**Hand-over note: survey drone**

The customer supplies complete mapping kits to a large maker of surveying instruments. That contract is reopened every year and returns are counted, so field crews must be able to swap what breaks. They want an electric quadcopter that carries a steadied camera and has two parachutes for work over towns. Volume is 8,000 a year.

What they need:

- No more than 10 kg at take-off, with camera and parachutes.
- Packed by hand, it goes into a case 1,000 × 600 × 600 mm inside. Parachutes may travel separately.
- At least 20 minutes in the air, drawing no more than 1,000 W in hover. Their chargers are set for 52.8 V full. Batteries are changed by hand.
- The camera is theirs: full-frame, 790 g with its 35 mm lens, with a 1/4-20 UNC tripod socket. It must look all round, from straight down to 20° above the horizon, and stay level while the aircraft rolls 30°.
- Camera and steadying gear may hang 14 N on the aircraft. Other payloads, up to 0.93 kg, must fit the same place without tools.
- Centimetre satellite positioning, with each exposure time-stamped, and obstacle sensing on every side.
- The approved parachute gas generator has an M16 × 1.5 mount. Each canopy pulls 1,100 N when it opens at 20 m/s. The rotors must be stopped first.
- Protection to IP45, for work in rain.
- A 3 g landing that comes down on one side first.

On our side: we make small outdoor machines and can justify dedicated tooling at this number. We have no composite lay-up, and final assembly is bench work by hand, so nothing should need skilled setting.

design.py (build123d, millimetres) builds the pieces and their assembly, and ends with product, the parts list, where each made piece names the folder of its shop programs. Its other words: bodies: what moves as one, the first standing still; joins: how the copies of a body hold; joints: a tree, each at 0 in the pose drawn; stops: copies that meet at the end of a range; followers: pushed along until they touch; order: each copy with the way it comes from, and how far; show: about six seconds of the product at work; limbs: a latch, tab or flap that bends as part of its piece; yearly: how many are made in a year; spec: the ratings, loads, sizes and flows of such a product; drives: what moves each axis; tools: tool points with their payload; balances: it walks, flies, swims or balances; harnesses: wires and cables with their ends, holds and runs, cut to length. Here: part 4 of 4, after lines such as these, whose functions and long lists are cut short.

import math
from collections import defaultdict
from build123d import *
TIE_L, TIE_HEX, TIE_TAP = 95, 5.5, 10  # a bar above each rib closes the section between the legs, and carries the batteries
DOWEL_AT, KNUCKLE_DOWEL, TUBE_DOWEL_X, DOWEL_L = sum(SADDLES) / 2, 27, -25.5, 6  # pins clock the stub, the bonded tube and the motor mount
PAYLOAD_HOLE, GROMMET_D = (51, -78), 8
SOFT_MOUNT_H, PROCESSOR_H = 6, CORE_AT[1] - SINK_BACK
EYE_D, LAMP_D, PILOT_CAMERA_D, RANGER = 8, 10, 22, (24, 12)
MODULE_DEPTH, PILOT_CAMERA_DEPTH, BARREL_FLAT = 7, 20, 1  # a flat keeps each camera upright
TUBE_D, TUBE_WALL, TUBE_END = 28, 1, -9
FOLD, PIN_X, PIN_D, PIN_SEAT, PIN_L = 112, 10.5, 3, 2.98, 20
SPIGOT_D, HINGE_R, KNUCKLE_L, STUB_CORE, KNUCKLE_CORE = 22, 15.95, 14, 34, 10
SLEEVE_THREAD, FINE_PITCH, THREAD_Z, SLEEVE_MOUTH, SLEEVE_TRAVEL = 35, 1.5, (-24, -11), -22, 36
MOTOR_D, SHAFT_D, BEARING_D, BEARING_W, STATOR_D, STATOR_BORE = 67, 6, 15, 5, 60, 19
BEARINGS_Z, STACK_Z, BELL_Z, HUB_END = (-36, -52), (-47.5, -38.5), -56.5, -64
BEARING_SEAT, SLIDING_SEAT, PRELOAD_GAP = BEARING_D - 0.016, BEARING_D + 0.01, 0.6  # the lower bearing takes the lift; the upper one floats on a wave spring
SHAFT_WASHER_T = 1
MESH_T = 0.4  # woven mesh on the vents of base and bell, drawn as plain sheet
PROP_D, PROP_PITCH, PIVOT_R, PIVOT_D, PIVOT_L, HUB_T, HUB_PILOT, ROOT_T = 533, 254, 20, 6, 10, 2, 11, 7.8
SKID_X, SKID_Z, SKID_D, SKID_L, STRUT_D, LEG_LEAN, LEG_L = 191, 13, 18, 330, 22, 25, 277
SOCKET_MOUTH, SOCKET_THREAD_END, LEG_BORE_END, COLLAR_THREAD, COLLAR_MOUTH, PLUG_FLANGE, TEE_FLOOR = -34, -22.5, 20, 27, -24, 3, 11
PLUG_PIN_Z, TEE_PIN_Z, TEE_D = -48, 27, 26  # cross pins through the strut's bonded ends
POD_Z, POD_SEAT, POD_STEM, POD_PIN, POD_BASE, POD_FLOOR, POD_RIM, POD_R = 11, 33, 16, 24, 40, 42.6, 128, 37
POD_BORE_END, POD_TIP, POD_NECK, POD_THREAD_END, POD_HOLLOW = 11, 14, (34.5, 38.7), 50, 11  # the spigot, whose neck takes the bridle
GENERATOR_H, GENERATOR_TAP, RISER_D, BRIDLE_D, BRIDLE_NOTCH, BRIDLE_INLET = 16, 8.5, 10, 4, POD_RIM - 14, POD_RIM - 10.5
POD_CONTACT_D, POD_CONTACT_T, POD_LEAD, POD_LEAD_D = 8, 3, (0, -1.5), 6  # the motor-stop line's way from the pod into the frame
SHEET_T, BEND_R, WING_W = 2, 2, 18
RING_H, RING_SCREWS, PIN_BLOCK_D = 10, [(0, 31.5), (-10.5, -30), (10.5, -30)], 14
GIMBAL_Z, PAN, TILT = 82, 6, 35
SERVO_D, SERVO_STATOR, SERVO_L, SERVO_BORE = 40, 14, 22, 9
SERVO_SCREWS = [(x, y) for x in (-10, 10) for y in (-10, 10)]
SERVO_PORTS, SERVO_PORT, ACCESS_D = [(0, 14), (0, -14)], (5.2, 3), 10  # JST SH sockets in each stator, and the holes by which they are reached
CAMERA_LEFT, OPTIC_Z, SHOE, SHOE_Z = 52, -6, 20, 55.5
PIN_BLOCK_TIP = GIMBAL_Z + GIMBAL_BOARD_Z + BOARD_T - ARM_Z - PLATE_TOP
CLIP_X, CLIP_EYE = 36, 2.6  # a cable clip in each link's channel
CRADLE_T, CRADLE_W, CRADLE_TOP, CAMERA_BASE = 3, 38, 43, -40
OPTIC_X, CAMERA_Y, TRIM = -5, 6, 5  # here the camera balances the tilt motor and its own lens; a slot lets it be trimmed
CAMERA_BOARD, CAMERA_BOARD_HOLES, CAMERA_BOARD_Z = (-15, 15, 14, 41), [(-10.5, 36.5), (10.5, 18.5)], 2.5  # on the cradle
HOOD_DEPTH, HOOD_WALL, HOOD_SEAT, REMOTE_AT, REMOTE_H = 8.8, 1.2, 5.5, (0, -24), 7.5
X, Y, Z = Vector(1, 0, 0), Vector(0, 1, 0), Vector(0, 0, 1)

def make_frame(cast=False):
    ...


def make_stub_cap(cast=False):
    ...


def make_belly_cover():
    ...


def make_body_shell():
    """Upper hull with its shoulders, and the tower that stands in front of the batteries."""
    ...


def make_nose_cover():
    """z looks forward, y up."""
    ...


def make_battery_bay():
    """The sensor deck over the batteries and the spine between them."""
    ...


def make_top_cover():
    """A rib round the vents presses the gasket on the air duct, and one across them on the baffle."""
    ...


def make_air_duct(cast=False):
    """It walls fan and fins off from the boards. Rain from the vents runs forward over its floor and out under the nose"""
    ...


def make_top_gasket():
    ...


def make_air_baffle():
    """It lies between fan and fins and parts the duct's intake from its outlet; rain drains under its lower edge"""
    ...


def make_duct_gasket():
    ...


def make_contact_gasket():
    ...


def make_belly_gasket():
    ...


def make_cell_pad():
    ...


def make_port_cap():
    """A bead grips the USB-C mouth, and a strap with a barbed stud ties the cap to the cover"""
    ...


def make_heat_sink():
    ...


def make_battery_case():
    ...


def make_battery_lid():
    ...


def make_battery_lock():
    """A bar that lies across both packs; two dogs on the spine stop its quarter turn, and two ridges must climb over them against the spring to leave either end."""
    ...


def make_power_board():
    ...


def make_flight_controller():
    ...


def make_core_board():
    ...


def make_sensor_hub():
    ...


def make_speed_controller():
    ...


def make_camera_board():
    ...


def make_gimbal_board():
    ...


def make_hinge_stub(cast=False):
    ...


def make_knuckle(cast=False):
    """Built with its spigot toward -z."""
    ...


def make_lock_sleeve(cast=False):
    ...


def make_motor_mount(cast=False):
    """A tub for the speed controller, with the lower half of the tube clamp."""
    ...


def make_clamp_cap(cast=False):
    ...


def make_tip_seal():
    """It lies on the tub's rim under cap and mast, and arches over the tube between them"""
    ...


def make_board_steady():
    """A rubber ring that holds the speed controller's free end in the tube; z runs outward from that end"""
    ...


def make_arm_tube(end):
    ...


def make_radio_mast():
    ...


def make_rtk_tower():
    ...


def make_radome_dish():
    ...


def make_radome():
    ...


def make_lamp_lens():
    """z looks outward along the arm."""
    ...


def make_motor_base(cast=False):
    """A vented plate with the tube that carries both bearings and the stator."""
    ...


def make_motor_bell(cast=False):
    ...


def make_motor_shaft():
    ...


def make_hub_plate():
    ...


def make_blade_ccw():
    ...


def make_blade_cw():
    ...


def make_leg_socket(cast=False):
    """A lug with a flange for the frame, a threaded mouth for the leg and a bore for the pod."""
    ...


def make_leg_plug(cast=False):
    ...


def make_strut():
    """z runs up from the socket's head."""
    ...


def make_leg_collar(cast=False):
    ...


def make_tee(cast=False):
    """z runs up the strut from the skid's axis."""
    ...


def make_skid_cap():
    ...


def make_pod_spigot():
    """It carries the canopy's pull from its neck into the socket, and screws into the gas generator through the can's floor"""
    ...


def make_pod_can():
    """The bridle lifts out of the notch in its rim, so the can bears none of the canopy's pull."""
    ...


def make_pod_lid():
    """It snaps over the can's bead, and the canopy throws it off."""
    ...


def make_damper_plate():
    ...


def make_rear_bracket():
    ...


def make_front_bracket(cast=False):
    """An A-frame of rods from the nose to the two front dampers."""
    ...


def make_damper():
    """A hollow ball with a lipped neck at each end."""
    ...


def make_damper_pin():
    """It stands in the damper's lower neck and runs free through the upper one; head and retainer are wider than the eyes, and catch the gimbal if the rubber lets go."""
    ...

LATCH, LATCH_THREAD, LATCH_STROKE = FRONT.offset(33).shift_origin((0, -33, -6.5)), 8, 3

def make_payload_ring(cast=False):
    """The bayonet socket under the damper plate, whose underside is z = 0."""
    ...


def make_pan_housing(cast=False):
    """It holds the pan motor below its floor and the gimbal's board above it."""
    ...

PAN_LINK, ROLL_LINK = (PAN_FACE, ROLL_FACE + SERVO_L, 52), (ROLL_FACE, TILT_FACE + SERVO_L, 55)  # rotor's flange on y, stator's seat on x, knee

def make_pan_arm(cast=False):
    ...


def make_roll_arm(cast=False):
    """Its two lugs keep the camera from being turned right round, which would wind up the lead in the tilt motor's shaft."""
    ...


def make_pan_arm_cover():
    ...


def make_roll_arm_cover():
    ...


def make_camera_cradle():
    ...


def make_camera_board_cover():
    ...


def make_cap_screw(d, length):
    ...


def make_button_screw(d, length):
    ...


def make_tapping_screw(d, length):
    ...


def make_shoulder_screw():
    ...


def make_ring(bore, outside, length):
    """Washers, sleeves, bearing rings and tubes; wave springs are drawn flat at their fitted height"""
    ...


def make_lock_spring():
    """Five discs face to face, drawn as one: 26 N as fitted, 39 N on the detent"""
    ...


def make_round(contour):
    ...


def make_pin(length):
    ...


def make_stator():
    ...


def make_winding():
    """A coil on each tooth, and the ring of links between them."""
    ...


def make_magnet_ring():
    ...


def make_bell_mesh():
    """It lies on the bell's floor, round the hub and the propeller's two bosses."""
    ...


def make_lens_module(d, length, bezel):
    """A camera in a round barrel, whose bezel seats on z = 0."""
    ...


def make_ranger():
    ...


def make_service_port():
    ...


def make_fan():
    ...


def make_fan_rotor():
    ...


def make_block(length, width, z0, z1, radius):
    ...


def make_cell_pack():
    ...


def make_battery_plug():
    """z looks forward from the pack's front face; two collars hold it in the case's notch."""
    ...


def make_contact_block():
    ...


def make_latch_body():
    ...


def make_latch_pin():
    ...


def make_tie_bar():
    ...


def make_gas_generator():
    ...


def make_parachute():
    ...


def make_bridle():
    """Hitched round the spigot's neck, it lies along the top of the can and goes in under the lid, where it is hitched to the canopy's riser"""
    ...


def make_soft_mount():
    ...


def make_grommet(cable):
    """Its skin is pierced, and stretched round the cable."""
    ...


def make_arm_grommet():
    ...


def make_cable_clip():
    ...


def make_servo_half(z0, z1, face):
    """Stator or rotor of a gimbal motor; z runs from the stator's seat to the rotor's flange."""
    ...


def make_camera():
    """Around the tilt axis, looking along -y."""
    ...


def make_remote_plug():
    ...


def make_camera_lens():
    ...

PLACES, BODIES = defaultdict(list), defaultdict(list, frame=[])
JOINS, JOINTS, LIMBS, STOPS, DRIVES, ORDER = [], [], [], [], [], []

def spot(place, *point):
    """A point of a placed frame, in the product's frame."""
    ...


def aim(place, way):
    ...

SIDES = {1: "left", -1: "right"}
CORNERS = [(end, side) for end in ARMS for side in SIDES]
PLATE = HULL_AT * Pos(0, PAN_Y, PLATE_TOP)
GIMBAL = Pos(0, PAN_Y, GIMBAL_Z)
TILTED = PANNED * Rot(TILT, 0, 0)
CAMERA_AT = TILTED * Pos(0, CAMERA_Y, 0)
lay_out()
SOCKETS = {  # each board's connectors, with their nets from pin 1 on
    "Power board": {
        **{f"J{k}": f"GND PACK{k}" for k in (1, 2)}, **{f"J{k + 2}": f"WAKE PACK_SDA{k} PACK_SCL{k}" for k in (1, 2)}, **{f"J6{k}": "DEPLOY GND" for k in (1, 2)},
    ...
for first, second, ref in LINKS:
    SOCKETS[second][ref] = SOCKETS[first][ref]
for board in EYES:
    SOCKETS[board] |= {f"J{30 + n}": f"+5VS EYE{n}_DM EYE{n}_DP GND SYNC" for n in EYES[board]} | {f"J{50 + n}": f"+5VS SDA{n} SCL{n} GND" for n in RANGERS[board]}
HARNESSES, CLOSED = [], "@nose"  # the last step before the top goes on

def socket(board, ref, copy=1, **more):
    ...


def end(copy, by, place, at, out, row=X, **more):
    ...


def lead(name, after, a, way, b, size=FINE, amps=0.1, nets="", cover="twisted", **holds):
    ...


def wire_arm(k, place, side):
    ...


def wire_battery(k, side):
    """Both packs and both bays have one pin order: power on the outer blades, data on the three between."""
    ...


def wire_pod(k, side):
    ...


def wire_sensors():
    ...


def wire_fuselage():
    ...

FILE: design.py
def wire_gimbal():
    pan, roll, tilt = PLACES["Gimbal stator"]
    bus = SOCKETS["Gimbal board"]["J2"]

    def port(n, k):
        return end(f"Gimbal stator-{n}", "JST SH 4", PLACES["Gimbal stator"][n - 1], (*SERVO_PORTS[k], 0), -Z)

    def channel(k, link, sizes, length):
        """The way from a link's rotor cup to its stator cup, and the clip on it."""
        place, (rotor, stator, knee) = PLACES[link][0], sizes
        points = [spot(place, *at, 2) for at in ((knee, rotor - 5), (stator + 5, 33), (stator + 5, 14))]
        return ["clip", length, *points], {"by": f"Cable clip-{k}", "at": spot(PLACES["Cable clip"][k - 1], 0, 0, CLIP_EYE), "along": aim(place, X)}

    (to_roll, pan_clip), (to_tilt, roll_clip) = channel(1, "Pan arm", PAN_LINK, 140), channel(2, "Roll arm", ROLL_LINK, 120)
    lead("pan motor lead", "Slip ring-1", socket("Gimbal board", "J2"), [52, spot(GIMBAL, -11, 0, 120)], port(1, 0), amps=0.4)
    lead("slip ring lead", "Slip ring-1", socket("Gimbal board", "J3"), [45, spot(GIMBAL, 11, -4, 120)], end("Slip ring-1", "lead", pan, (0, 0, -1.5), -Z), amps=0.8)
    lead("roll motor lead", "@pan arm", end("Slip ring rotor-1", "lead", pan, (0, 0, SERVO_STATOR + 4), Z), [44, *to_roll], port(2, 0), amps=0.8, nets=bus, clip=pan_clip)
    lead("tilt motor lead", "@roll arm", port(2, 1), [84, spot(roll, 0, 0, 0), spot(roll, 0, 0, SERVO_L), *to_tilt], port(3, 0), amps=0.45, nets=bus, clip=roll_clip)
    lead("camera board lead", "Camera board-1", port(3, 1), [60, spot(tilt, 0, 0, 0), spot(tilt, 0, 0, SERVO_L + CRADLE_T)], socket("Camera board", "J1"), amps=0.05, nets=bus, cover="sleeve")
    lead("camera cable", "Camera screw-1", socket("Camera board", "J2"), [105, spot(TILTED, 62, -30, 48), spot(TILTED, 45, 0, 58)],
         end("Camera-1", "JST GH 2", CAMERA_AT, (OPTIC_X + SHOE / 2, 0, SHOE_Z), X, Y), amps=0.02, cover="sleeve")
    lead("shutter cable", "Camera screw-1", socket("Camera board", "J3"), [75, spot(TILTED, 52, -26, 10), spot(TILTED, 51, -20, -20)],
         end("Remote plug-1", "lead", PLACES["Remote plug"][0], (-9, 0, REMOTE_H / 2), -X, Y), "AWG30 silicone", 0.02, cover="sleeve")


for number, corner in enumerate(CORNERS, 1):
    wire_arm(number, *corner)
for number, hand in enumerate(SIDES, 1):
    wire_battery(number, hand)
    wire_pod(number, hand)
wire_fuselage()
wire_sensors()
wire_gimbal()


def copies(piece, shape):
    return [place * shape for place in PLACES[piece]]


if __name__ == "__main__":
    assembly = Compound(children=[
        *copies("Frame", make_frame()),  # Frame
        *copies("Stub cap", make_stub_cap()),  # Stub cap
        *copies("Belly cover", make_belly_cover()),  # Belly cover
        *copies("Body shell", make_body_shell()),  # Body shell
        *copies("Nose cover", make_nose_cover()),  # Nose cover
        *copies("Top cover", make_top_cover()),  # Top cover
        *copies("Battery bay", make_battery_bay()),  # Battery bay
        *copies("Port cap", make_port_cap()),  # Port cap
        *copies("Heat sink", make_heat_sink()),  # Heat sink
        *copies("Battery case", make_battery_case()),  # Battery case
        *copies("Battery lid", make_battery_lid()),  # Battery lid
        *copies("Battery lock", make_battery_lock()),  # Battery lock
        *copies("Power board", make_power_board()),  # Power board
        *copies("Flight controller", make_flight_controller()),  # Flight controller
        *copies("Core board", make_core_board()),  # Core board
        *copies("Sensor hub", make_sensor_hub()),  # Sensor hub
        *copies("Speed controller", make_speed_controller()),  # Speed controller
        *copies("Gimbal board", make_gimbal_board()),  # Gimbal board
        *copies("Camera board", make_camera_board()),  # Camera board
        *copies("Hinge stub", make_hinge_stub()),  # Hinge stub
        *copies("Knuckle", make_knuckle()),  # Knuckle
        *copies("Lock sleeve", make_lock_sleeve()),  # Lock sleeve
        *copies("Motor mount", make_motor_mount()),  # Motor mount
        *copies("Clamp cap", make_clamp_cap()),  # Clamp cap
        *copies("Tip seal", make_tip_seal()),  # Tip seal
        *copies("Board steady", make_board_steady()),  # Board steady
        *copies("Radio mast", make_radio_mast()),  # Radio mast
        *copies("RTK tower", make_rtk_tower()),  # RTK tower
        *copies("Radome dish", make_radome_dish()),  # Radome dish
        *copies("Radome", make_radome()),  # Radome
        *copies("Front lamp lens", make_lamp_lens()),  # Front lamp lens
        *copies("Rear lamp lens", make_lamp_lens()),  # Rear lamp lens
        *copies("Motor base", make_motor_base()),  # Motor base
        *copies("Motor bell", make_motor_bell()),  # Motor bell
        *copies("Motor shaft", make_motor_shaft()),  # Motor shaft
        *copies("Hub plate", make_hub_plate()),  # Hub plate
        *copies("Blade CCW", make_blade_ccw()),  # Blade CCW
        *copies("Blade CW", make_blade_cw()),  # Blade CW
        *copies("Leg socket", make_leg_socket()),  # Leg socket
        *copies("Leg plug", make_leg_plug()),  # Leg plug
        *copies("Leg collar", make_leg_collar()),  # Leg collar
        *copies("Tee", make_tee()),  # Tee
        *copies("Skid cap", make_skid_cap()),  # Skid cap
        *copies("Pod spigot", make_pod_spigot()),  # Pod spigot
        *copies("Pod can", make_pod_can()),  # Pod can
        *copies("Pod lid", make_pod_lid()),  # Pod lid
        *copies("Front bracket", make_front_bracket()),  # Front bracket
        *copies("Rear bracket", make_rear_bracket()),  # Rear bracket
        *copies("Damper plate", make_damper_plate()),  # Damper plate
        *copies("Damper", make_damper()),  # Damper
        *copies("Damper pin", make_damper_pin()),  # Damper pin
        *copies("Payload ring", make_payload_ring()),  # Payload ring
        *copies("Pan housing", make_pan_housing()),  # Pan housing
        *copies("Pan arm", make_pan_arm()),  # Pan arm
        *copies("Roll arm", make_roll_arm()),  # Roll arm
        *copies("Pan arm cover", make_pan_arm_cover()),  # Pan arm cover
        *copies("Roll arm cover", make_roll_arm_cover()),  # Roll arm cover
        *copies("Camera cradle", make_camera_cradle()),  # Camera cradle
        *copies("Camera board cover", make_camera_board_cover()),  # Camera board cover
        *copies("Air duct", make_air_duct()),  # Air duct
        *copies("Air baffle", make_air_baffle()),  # Air baffle
        *copies("Top gasket", make_top_gasket()),  # Top gasket
        *copies("Belly gasket", make_belly_gasket()),  # Belly gasket
        *copies("Duct gasket", make_duct_gasket()),  # Duct gasket
        *copies("Contact gasket", make_contact_gasket()),  # Contact gasket
        *copies("Cell pad", make_cell_pad()),  # Cell pad
        *copies("Front arm tube", make_arm_tube("front")),  # Front arm tube
        *copies("Rear arm tube", make_arm_tube("rear")),  # Rear arm tube
        *copies("Strut", make_strut()),  # Strut
        *copies("Skid", make_ring(SKID_D - 2 * TUBE_WALL, SKID_D, SKID_L)),  # Skid
        *copies("Stator", make_stator()),  # Stator
        *copies("Winding", make_winding()),  # Winding
        *copies("Magnet ring", make_magnet_ring()),  # Magnet ring
        *copies("Base mesh", make_ring(39.6, 58, MESH_T)),  # Base mesh
        *copies("Bell mesh", make_bell_mesh()),  # Bell mesh
        *copies("Bearing outer ring", make_ring(9.1, BEARING_D, BEARING_W)),  # Bearing outer ring
        *copies("Bearing inner ring", make_ring(SHAFT_D, 8.9, BEARING_W)),  # Bearing inner ring
        *copies("Hinge pin", make_pin(PIN_L)),  # Hinge pin
        *copies("Dowel", make_pin(DOWEL_L)),  # Dowel
        *copies("Plug pin", make_pin(STRUT_D)),  # Plug pin
        *copies("Tee pin", make_pin(TEE_D)),  # Tee pin
        *copies("Tie bar", make_tie_bar()),  # Tie bar
        *copies("Bearing spacer", make_ring(6.1, 8, BEARINGS_Z[0] - BEARINGS_Z[1] - BEARING_W)),  # Bearing spacer
        *copies("Pivot sleeve", make_ring(4.1, PIVOT_D, PIVOT_L)),  # Pivot sleeve
        *copies("Board spacer", make_ring(2.2, 4, CAMERA_BOARD_Z)),  # Board spacer
        *copies("Thrust washer", make_ring(6.4, 12, 1.6)),  # Thrust washer
        *copies("Blade spring", make_ring(6.4, 12, 0.8)),  # Blade spring
        *copies("Bearing spring", make_ring(11.6, 14.8, PRELOAD_GAP + 0.1)),  # Bearing spring
        *copies("Lock spring", make_lock_spring()),  # Lock spring
        *copies("Washer M3", make_ring(3.2, 8, SHAFT_WASHER_T)),  # Washer M3
        *copies("Pin retainer", make_ring(3.15, 11.5, 0.3)),  # Pin retainer
        *copies("Radio antenna", make_block(10, 0.8, 0, 52, 0)),  # Radio antenna
        *copies("RTK antenna", make_round([(16, 0), (16, 4), (13, 4), (13, 32)])),  # RTK antenna
        *copies("Stereo camera", make_lens_module(EYE_D, MODULE_DEPTH, 10.6)),  # Stereo camera
        *copies("Pilot camera", make_lens_module(PILOT_CAMERA_D, PILOT_CAMERA_DEPTH, 26)),  # Pilot camera
        *copies("Infrared ranger", make_ranger()),  # Infrared ranger
        *copies("Beacon", make_round([(LAMP_D / 2, -MODULE_DEPTH), (LAMP_D / 2, 0), (6.5, 0), (6, 6, 4)])),  # Beacon
        *copies("Auxiliary lamp", make_round([(LAMP_D / 2, -MODULE_DEPTH), (LAMP_D / 2, 0), (7, 0), (7, 1.5, 1)])),  # Auxiliary lamp
        *copies("Power button", make_round([(LAMP_D / 2, -MODULE_DEPTH), (LAMP_D / 2, 0), (7, 0), (6.5, 1), (4.5, 1), (4.5, 2, 0.6)])),  # Power button
        *copies("Service port", make_service_port()),  # Service port
        *copies("Fan", make_fan()),  # Fan
        *copies("Fan rotor", make_fan_rotor()),  # Fan rotor
        *copies("Vision processor", make_block(23, 23, 0, PROCESSOR_H, 0.5)),  # Vision processor
        *copies("Soft mount", make_soft_mount()),  # Soft mount
        *copies("Cell pack", make_cell_pack()),  # Cell pack
        *copies("Battery plug", make_battery_plug()),  # Battery plug
        *copies("Contact block", make_contact_block()),  # Contact block
        *copies("Arm grommet", make_arm_grommet()),  # Arm grommet
        *copies("Stub seal", make_ring(SPIGOT_D, 30, 1.5)),  # Stub seal
        *copies("Cable clip", make_cable_clip()),  # Cable clip
        *copies("Grommet", make_grommet(4.4)),  # Grommet
        *copies("Lead grommet", make_grommet(2.2)),  # Lead grommet
        *copies("Cable bush", make_ring(5.4, GROMMET_D, 4)),  # Cable bush
        *copies("Gap pad", make_block(8, 19, 0, 1.5, 0)),  # Gap pad
        *copies("Blanking plug", make_round([(5.2, -0.8), (6, 0), (ACCESS_D / 2 + 0.1, 0), (ACCESS_D / 2 + 0.1, 2), (ACCESS_D / 2 - 0.3, 2.4)])),  # Blanking plug
        *copies("Payload contacts", make_round([(PIN_BLOCK_D / 2, PIN_BLOCK_TIP), (PIN_BLOCK_D / 2, 0), (9.5, 0), (9, 6, 1)])),  # Payload contacts
        *copies("Gimbal stator", make_servo_half(0, SERVO_STATOR, 0)),  # Gimbal stator
        *copies("Gimbal rotor", make_servo_half(SERVO_STATOR, SERVO_L, SERVO_L)),  # Gimbal rotor
        *copies("Slip ring", make_round([(6.5, -1.5), (6.5, 0), (4.45, 0), (4.45, SERVO_STATOR)])),  # Slip ring
        *copies("Slip ring rotor", make_round([(4.45, SERVO_STATOR), (4.45, SERVO_STATOR + 4)])),  # Slip ring rotor
        *copies("Camera", make_camera()),  # Camera
        *copies("Camera lens", make_camera_lens()),  # Camera lens
        *copies("Remote plug", make_remote_plug()),  # Remote plug
        *copies("Camera screw", make_button_screw(6.35, 8)),  # Camera screw
        *copies("Gas generator", make_gas_generator()),  # Gas generator
        *copies("Parachute", make_parachute()),  # Parachute
        *copies("Bridle", make_bridle()),  # Bridle
        *copies("Pod contact", make_round([(POD_HOLLOW / 2 - 0.05, 0), (POD_HOLLOW / 2 - 0.05, POD_CONTACT_T)])),  # Pod contact
        *copies("Socket contact", make_round([(POD_CONTACT_D / 2 - 0.05, -POD_CONTACT_T), (POD_CONTACT_D / 2 - 0.05, 0), (5.5, 0), (5.5, 1.5), (3.5, 1.5), (3.5, POD_TIP - POD_BORE_END)])),  # Socket contact
        *copies("Pod pin", make_round([(2, -26), (2.5, -25), (2.5, 0), (4.5, 0), (4.5, 6), (7, 8), (7, 15, 1), (3, 15), (3, 18.5, 0.5)])),  # Pod pin
        *copies("Shoulder screw", make_shoulder_screw()),  # Shoulder screw
        *copies("Insert M3", make_ring(3, 4, -4)),  # Insert M3
        *copies("Latch body", make_latch_body()),  # Latch body
        *copies("Latch pin", make_latch_pin()),  # Latch pin
        *copies("Screw M2x5", make_cap_screw(2, 5)),  # Screw M2x5
        *copies("Screw M2x8", make_cap_screw(2, 8)),  # Screw M2x8
        *copies("Screw M2.5x6", make_cap_screw(2.5, 6)),  # Screw M2.5x6
        *copies("Screw M2.5x8", make_cap_screw(2.5, 8)),  # Screw M2.5x8
        *copies("Screw M2.5x10", make_cap_screw(2.5, 10)),  # Screw M2.5x10
        *copies("Screw M3x10", make_cap_screw(3, 10)),  # Screw M3x10
        *copies("Screw M3x12", make_cap_screw(3, 12)),  # Screw M3x12
        *copies("Screw M3x20", make_cap_screw(3, 20)),  # Screw M3x20
        *copies("Button screw M2.5x5", make_button_screw(2.5, 5)),  # Button screw M2.5x5
        *copies("Button screw M3x5", make_button_screw(3, 5)),  # Button screw M3x5
        *copies("Button screw M3x6", make_button_screw(3, 6)),  # Button screw M3x6
        *copies("Button screw M3x8", make_button_screw(3, 8)),  # Button screw M3x8
        *copies("Button screw M3x16", make_button_screw(3, 16)),  # Button screw M3x16
        *copies("Button screw M4x20", make_button_screw(4, 20)),  # Button screw M4x20
        *copies("Tapping screw 2.2x6.5", make_tapping_screw(2.2, 6.5)),  # Tapping screw 2.2x6.5
        *copies("Tapping screw 2.9x9.5", make_tapping_screw(2.9, 9.5)),  # Tapping screw 2.9x9.5
    ])

GREY, BLACK, CARBON, GLASS = "#45484f plastic", "#1d1e22 plastic", "#26282d paint", "#08090d paint"
GREY_PAINT, BLACK_PAINT = "#3c3f45 paint", "#1f2024 paint"
MOTOR = "frameless brushless outrunner motor 6009, 130 KV, 24 slots, 28 magnets, 52.8 V 800 W"
SERVO = "hollow-shaft gimbal motor 40 x 22 with bearings, magnetic encoder and CAN driver, 12 V 15 W"
SLIP_RING, COOLING_FAN = "capsule slip ring 9 mm, 4 ways, 2 A", "axial fan 40 x 40 x 10, 12 V 1 W, 11 m3/h, potted to IP55"
PLUNGER = "miniature indexing plunger M5, 3 mm pin, 3 mm stroke, spring 4 to 10 N, stainless"
CAMERA = "full-frame mirrorless camera with 35 mm lens"
GROMMET = "rubber grommet for an 8 mm hole, 8 x 5, 1.5 mm panel, closed by a skin"


def made(material, finish, folder=None):
    return {"folder": folder, "material": material, "finish": finish}


def bought(name, material, finish, grams):
    return {"bought": name, "material": material, "finish": finish, "grams": grams}


def threads(male, d, pitch, points, z0, z1):
    return {"threads": [{"male": male, "d": d, "pitch": pitch, "from": [*at, z0], "to": [*at, z1]} for at in points]}


PIECES = {
    "Frame": made("aluminium A380", "aluminium"),
    "Stub cap": made("aluminium A380", "aluminium"),
    "Belly cover": made("PC-ABS", GREY),
    "Body shell": made("PC-ABS", GREY),
    "Nose cover": made("PC-ABS", GREY),
    "Top cover": made("PC-ABS", GREY),
    "Battery bay": made("PA6-GF30", GREY),
    "Port cap": made("silicone", "black rubber"),
    "Heat sink": made("aluminium 6063-T6", "aluminium"),
    "Battery case": made("PC-ABS V0", GREY),
    "Battery lid": made("PC-ABS V0", GREY),
    "Battery lock": made("PA6-GF30", BLACK),
    "Power board": made("FR4", "green plastic"),
    "Flight controller": made("FR4", "green plastic"),
    "Core board": made("FR4", "green plastic"),
    "Sensor hub": made("FR4", "green plastic"),
    "Speed controller": made("FR4", "green plastic"),
    "Gimbal board": made("FR4", "green plastic"),
    "Camera board": made("FR4", "green plastic"),
    "Hinge stub": made("aluminium A380", GREY_PAINT) | threads(True, SLEEVE_THREAD, FINE_PITCH, [(0, 0)], *THREAD_Z),
    "Knuckle": made("aluminium A380", GREY_PAINT),
    "Lock sleeve": made("PA6-GF30", GREY) | threads(False, SLEEVE_THREAD, FINE_PITCH, [(0, 0)], SLEEVE_MOUTH, THREAD_Z[1]),
    "Motor mount": made("aluminium A380", GREY_PAINT),
    "Clamp cap": made("aluminium A380", GREY_PAINT),
    "Tip seal": made("silicone", "black rubber"),
    "Board steady": made("silicone", "black rubber"),
    "Radio mast": made("PC-ABS", GREY),
    "RTK tower": made("PC-ABS", GREY),
    "Radome dish": made("PC-ABS", GREY),
    "Radome": made("PC-ABS", GREY),
    "Front lamp lens": made("PC", "#f03a28 plastic", "lamp_lens"),
    "Rear lamp lens": made("PC", "clear", "lamp_lens"),
    "Motor base": made("aluminium A380", BLACK_PAINT),
    "Motor bell": made("aluminium A380", BLACK_PAINT),
    "Motor shaft": made("stainless steel 303", "stainless steel"),
    "Hub plate": made("aluminium 5052-H32", BLACK_PAINT),
    "Blade CCW": made("PA6-GF30", GREY),
    "Blade CW": made("PA6-GF30", GREY),
    "Leg socket": made("aluminium A380", GREY_PAINT) | threads(True, COLLAR_THREAD, FINE_PITCH, [(0, 0)], SOCKET_THREAD_END, SOCKET_MOUTH),
    "Leg plug": made("aluminium A380", GREY_PAINT),
    "Leg collar": made("PA6-GF30", GREY) | threads(False, COLLAR_THREAD, FINE_PITCH, [(0, 0)], COLLAR_MOUTH, SOCKET_MOUTH),
    "Tee": made("PA6-GF30", BLACK),
    "Skid cap": made("rubber EPDM", "black rubber"),
    "Pod spigot": made("aluminium 6061-T6", "aluminium") | threads(True, POD_STEM, FINE_PITCH, [(0, 0)], POD_FLOOR, POD_THREAD_END),
    "Pod can": made("PA6-GF30", BLACK),
    "Pod lid": made("PP", BLACK),
    "Front bracket": made("aluminium A380", GREY_PAINT),
    "Rear bracket": made("aluminium 5052-H32", BLACK_PAINT),
    "Damper plate": made("aluminium 5052-H32", BLACK_PAINT),
    "Damper": made("silicone", "black rubber"),
    "Damper pin": made("PA6-GF30", BLACK),
    "Payload ring": made("aluminium A380", BLACK_PAINT),
    "Pan housing": made("aluminium A380", BLACK_PAINT),
    "Pan arm": made("aluminium A380", BLACK_PAINT),
    "Roll arm": made("aluminium A380", BLACK_PAINT),
    "Pan arm cover": made("aluminium 5052-H32", BLACK_PAINT),
    "Roll arm cover": made("aluminium 5052-H32", BLACK_PAINT),
    "Camera cradle": made("aluminium 5052-H32", BLACK_PAINT),
    "Camera board cover": made("PC-ABS", BLACK),
    "Air duct": made("PC-ABS", BLACK),
    "Air baffle": made("PC", BLACK),
    "Top gasket": made("foam", "black rubber"),
    "Belly gasket": made("foam", "black rubber"),
    "Duct gasket": made("foam", "black rubber"),
    "Contact gasket": made("foam", "black rubber"),
    "Cell pad": made("foam", "black rubber"),
    "Front arm tube": bought("roll-wrapped carbon tube 28 x 1 with a glass inner ply, 266 long, drilled", "carbon fibre", CARBON, 35),
    "Rear arm tube": bought("roll-wrapped carbon tube 28 x 1 with a glass inner ply, 222 long, drilled", "carbon fibre", CARBON, 29),
    "Strut": bought("roll-wrapped carbon tube 22 x 1 with a glass inner ply, 229 long, drilled", "carbon fibre", CARBON, 23),
    "Skid": bought("roll-wrapped carbon tube 18 x 1, 330 long", "carbon fibre", CARBON, 28),
    "Stator": bought(MOTOR, "electrical steel", "green paint", 92),
    "Winding": bought(MOTOR, "copper", "copper", 48),
    "Magnet ring": bought(MOTOR, "steel and NdFeB", BLACK_PAINT, 56),
    "Base mesh": bought("woven mesh ring 58 x 39.6, 0.8 mm openings, 0.2 mm wire, stainless", "stainless steel 304", "stainless steel", 0.7),
    "Bell mesh": bought("woven mesh disc 57 with three holes, 0.8 mm openings, 0.2 mm wire, stainless", "stainless steel 304", "stainless steel", 1.1),
    "Bearing outer ring": {"bought": "BEARING 696"},
    "Bearing inner ring": {"bought": "BEARING 696"},
    "Hinge pin": {"bought": "ISO2338 3x20"},
    "Dowel": {"bought": "ISO2338 3x6", "finish": "stainless steel"},
    "Plug pin": {"bought": "ISO2338 3x22", "finish": "stainless steel"},
    "Tee pin": {"bought": "ISO2338 3x26", "finish": "stainless steel"},
    "Tie bar": bought("hexagon spacer M3 x 95, 5.5 across flats, female both ends, aluminium", "aluminium 6061-T6", "aluminium", 6.4)
        | {"threads": [thread for s in (-1, 1) for thread in threads(False, 3, 0.5, [(0, 0)], s * TIE_L / 2, s * (TIE_L / 2 - TIE_TAP))["threads"]]},
    "Bearing spacer": bought("spacer sleeve 8 x 6.1 x 11, stainless", "stainless steel 304", "stainless steel", 1.8),
    "Pivot sleeve": bought("spacer sleeve 6 x 4.1 x 10, stainless", "stainless steel 304", "stainless steel", 1.2),
    "Board spacer": bought("spacer sleeve 4 x 2.2 x 2.5, brass", "brass", "brass", 0.2),
    "Thrust washer": {"bought": "NYLON M6", "finish": "black plastic"},
    "Blade spring": bought("wave spring 12 x 6.4, free height 1.6, 20 N/mm", "stainless spring steel 301", "stainless steel", 0.15) | {"flexible": True},
    "Bearing spring": bought("wave spring for a 15 mm bearing, free height 1.4, 25 N/mm", "stainless spring steel 301", "stainless steel", 0.1) | {"flexible": True},
    "Lock spring": bought("stack of five disc springs DIN 2093 C 8, 8 x 4.2 x 0.2, free height 2.25", "stainless spring steel 301", "stainless steel", 0.26) | {"flexible": True},
    "Washer M3": bought("hardened washer 3.2 x 8 x 1, stainless", "stainless steel 420", "stainless steel", 0.3),
    "Pin retainer": bought("push-on retaining washer for a 3.2 mm shaft, 11.5 across, stainless", "stainless spring steel 301", "blackened steel", 0.2),
    "Radio antenna": bought("printed dipole antenna 2.4 and 5.8 GHz, 52 x 10", "FR4", "green plastic", 2),
    "RTK antenna": bought("multi-band GNSS helix antenna 32 x 32", "FR4 and copper", "copper", 16),
    "Stereo camera": bought("global-shutter vision camera module, 8 mm barrel with a flat, 5 V 0.3 W, trigger input, with lead", "glass and aluminium", GLASS, 2),
    "Pilot camera": bought("pilot camera module 960p 145 degrees, 22 mm barrel, 5 V 1 W, with lead", "glass and aluminium", GLASS, 14),
    "Infrared ranger": bought("infrared time-of-flight module 8 m, 5 V 0.4 W, with lead", "PC", GLASS, 3),
    "Beacon": bought("LED beacon module 5 V 2 W, with lead", "PC", "white plastic", 2),
    "Auxiliary lamp": bought("LED flood lamp module 5 V 2 W, with lead", "PC", "white plastic", 2),
    "Power button": bought("sealed push button 10 mm, 5 V 50 mA, with lead", "PC", BLACK, 2),
    "Service port": bought("sealed USB-C panel socket, with lead", "PA6", BLACK, 3),
    "Fan": bought(COOLING_FAN, "PBT", BLACK, 10),
    "Fan rotor": bought(COOLING_FAN, "PBT", BLACK, 7),
    "Vision processor": bought("vision and radio system in a package, with memory, flash and regulators, lidded BGA 23 x 23, 5 V 6 W, with thermal pad", "silicon and copper", "nickel", 5),
    "Soft mount": bought("damping standoff M3 x 6, male and female", "brass and elastomer", BLACK, 0.7)
        | {"threads": threads(True, 3, 0.5, [(0, 0)], 0, -4.5)["threads"] + threads(False, 3, 0.5, [(0, 0)], SOFT_MOUNT_H, SOFT_MOUNT_H - 4.2)["threads"]},
    "Cell pack": bought("lithium polymer pack 12S 5935 mAh 274 Wh 52.8 V, with protection board, fuse, thermistor and heater", "lithium pouch cells", "aluminium", 1227),
    "Battery plug": bought("battery blade socket, 5 ways, 60 V 40 A", "PA6 and copper", BLACK, 10),
    "Contact block": bought("battery blade header, 5 ways, 60 V 40 A, flanged", "PA6 and copper", BLACK, 11),
    "Arm grommet": bought("split conical cable grommet 5 x 17.4 x 9", "rubber", "black rubber", 2),
    "Stub seal": bought("sealing washer 22 x 30 x 1.5, closed-cell EPDM foam", "foam", "black rubber", 0.1),
    "Cable clip": bought("self-adhesive cable clip 2.3 mm", "PA6", BLACK, 0.1),
    "Grommet": bought(GROMMET, "rubber", "black rubber", 0.4),
    "Lead grommet": bought(GROMMET, "rubber", "black rubber", 0.4),
    "Cable bush": bought("rubber cable bush 5.4 x 8 x 4", "rubber", "black rubber", 0.1),
    "Gap pad": bought("thermal gap pad 19 x 8 x 1.5, 6 W/m K, self-adhesive", "silicone", "grey rubber", 0.6),
    "Blanking plug": bought("rubber blanking plug for a 10 mm hole", "rubber", "black rubber", 0.3),
    "Payload contacts": bought("spring-pin contact block, 4 ways, 24 V 4 A, solder cups", "PA6 and brass", BLACK, 5),
    "Gimbal stator": bought(SERVO, "aluminium, steel and copper", BLACK_PAINT, 62) | threads(False, 3, 0.5, SERVO_SCREWS, 0, 5.5),
    "Gimbal rotor": bought(SERVO, "aluminium, steel and NdFeB", BLACK_PAINT, 36) | threads(False, 3, 0.5, SERVO_SCREWS, SERVO_L, SERVO_L - 5.5),
    "Slip ring": bought(SLIP_RING, "PA6 and gold", BLACK, 3),
    "Slip ring rotor": bought(SLIP_RING, "PA6 and gold", BLACK, 1),
    "Camera": bought(CAMERA, "magnesium and glass", BLACK, 660) | threads(False, 6.35, 1.27, [(OPTIC_X, 0)], CAMERA_BASE, CAMERA_BASE + 6.5),
    "Camera lens": bought(CAMERA, "aluminium and glass", GLASS, 130),
    "Remote plug": bought("angled remote-terminal plug, USB Micro-B, with lead", "PVC and brass", BLACK, 2),
    "Camera screw": bought("button head screw 1/4-20 UNC x 8, stainless", "stainless steel 304", "stainless steel", 3) | threads(True, 6.35, 1.27, [(0, 0)], 0, -8),
    "Gas generator": bought("parachute gas generator, M16 x 1.5 mount, with its own fall sensor, radio trigger, cell and motor-stop lead", "steel", "zinc steel", 85)
        | threads(False, POD_STEM, FINE_PITCH, [(0, 0)], 0, GENERATOR_TAP),
    "Parachute": bought("packed parachute canopy 3 m2 with lines", "nylon cloth", "orange plastic", 195),
    "Bridle": bought("aramid bridle cord 4 mm, 9 kN, with two spliced eyes", "braided aramid cord", BLACK, 3),
    "Pod contact": bought("concentric target for spring pins, 2 ways, 11 mm, 12 V 1 A, solder cups", "PA6 and brass", BLACK, 0.7),
    "Socket contact": bought("sealed spring-pin contact block, 2 ways, 8 mm, 12 V 1 A, with lead", "PA6 and brass", BLACK, 0.8),
    "Pod pin": bought("ball lock pin 5 x 20, button handle, stainless", "stainless steel 304", "blackened steel", 10),
    "Shoulder screw": bought("shoulder screw 4 x 6, M3, stainless", "stainless steel 304", "stainless steel", 1.6) | threads(True, 3, 0.5, [(0, 0)], -6, -11),
    "Insert M3": {"bought": "INSERT M3x4"},
    "Latch body": bought(PLUNGER, "stainless steel 303", "blackened steel", 1.6) | threads(True, 5, 0.8, [(0, 0)], 0, -LATCH_THREAD),
    "Latch pin": bought(PLUNGER, "stainless steel 303", "blackened steel", 1.4),
    "Screw M2x5": {"bought": "ISO4762 M2x5", "finish": "stainless steel"},
    "Screw M2x8": {"bought": "ISO4762 M2x8", "finish": "stainless steel"},
    "Screw M2.5x6": {"bought": "ISO4762 M2.5x6", "finish": "stainless steel"},
    "Screw M2.5x8": {"bought": "ISO4762 M2.5x8", "finish": "stainless steel"},
    "Screw M2.5x10": {"bought": "ISO4762 M2.5x10", "finish": "stainless steel"},
    "Screw M3x10": {"bought": "ISO4762 M3x10", "finish": "stainless steel"},
    "Screw M3x12": {"bought": "ISO4762 M3x12", "finish": "stainless steel"},
    "Screw M3x20": {"bought": "ISO4762 M3x20", "finish": "stainless steel"},
    "Button screw M2.5x5": {"bought": "ISO7380 M2.5x5", "finish": "stainless steel"},
    "Button screw M3x5": {"bought": "ISO7380 M3x5", "finish": "stainless steel"},
    "Button screw M3x6": {"bought": "ISO7380 M3x6", "finish": "stainless steel"},
    "Button screw M3x8": {"bought": "ISO7380 M3x8", "finish": "stainless steel"},
    "Button screw M3x16": {"bought": "ISO7380 M3x16", "finish": "stainless steel"},
    "Button screw M4x20": {"bought": "ISO7380 M4x20", "finish": "stainless steel"},
    "Tapping screw 2.2x6.5": {"bought": "TAPPING 2.2x6.5", "finish": "stainless steel"},
    "Tapping screw 2.9x9.5": {"bought": "TAPPING 2.9x9.5", "finish": "stainless steel"},
}
for piece, entry in PIECES.items():
    if "folder" in entry:
        entry["folder"] = entry["folder"] or piece.lower().replace(" ", "_")


def flying(turns, **gimbal):
    """Diagonal rotors turn the same way."""
    rotors = {f"{end} {SIDES[side]} rotor": turns * (-360 if (end == "front") == (side > 0) else 360) for end, side in CORNERS}
    return {"move": rotors | gimbal, "seconds": 1.5, "steady": True}


product = {
    "name": "Folding survey quadcopter",
    "yearly": 8000,
    "pieces": PIECES,
    "bodies": BODIES,
    "joins": JOINS,
    "joints": JOINTS,
    "limbs": LIMBS,
    "followers": [{"joint": "battery lock.slide", "between": ["Battery lock-1", "Battery bay-1"], "toward": -1}],
    "stops": STOPS,
    "drives": DRIVES,
    "tools": [{"on": "Payload ring-1", "at": spot(PLATE, 0, 0, -SHEET_T - RING_H), "payload_kg": 0.93}],
    "balances": True,
    "harnesses": HARNESSES,
    "order": ORDER,
    "show": [flying(3, pan=70, tilt=TILT), flying(6, pan=-90, roll=25, tilt=0), flying(9, pan=PAN, roll=-25, tilt=TILT - 90), flying(12, pan=0, roll=0, tilt=0)],
    "spec": {"grams": 8450, "volts": 52.8, "watts": 1000, "ip": 45, "hot": {"Cell pack-1": 45, "Cell pack-2": 45},  # their heaters only warm cold cells
             "loads": [{"on": "Payload ring-1", "newtons": 14, "way": [0, 0, -1]},
                       *({"on": f"Pod spigot-{k}", "newtons": 1100, "way": [0, 0, 1], "at": spot(place, 0, 0, sum(POD_NECK) / 2)} for k, place in enumerate(PLACES["Pod spigot"], 1))]},
}
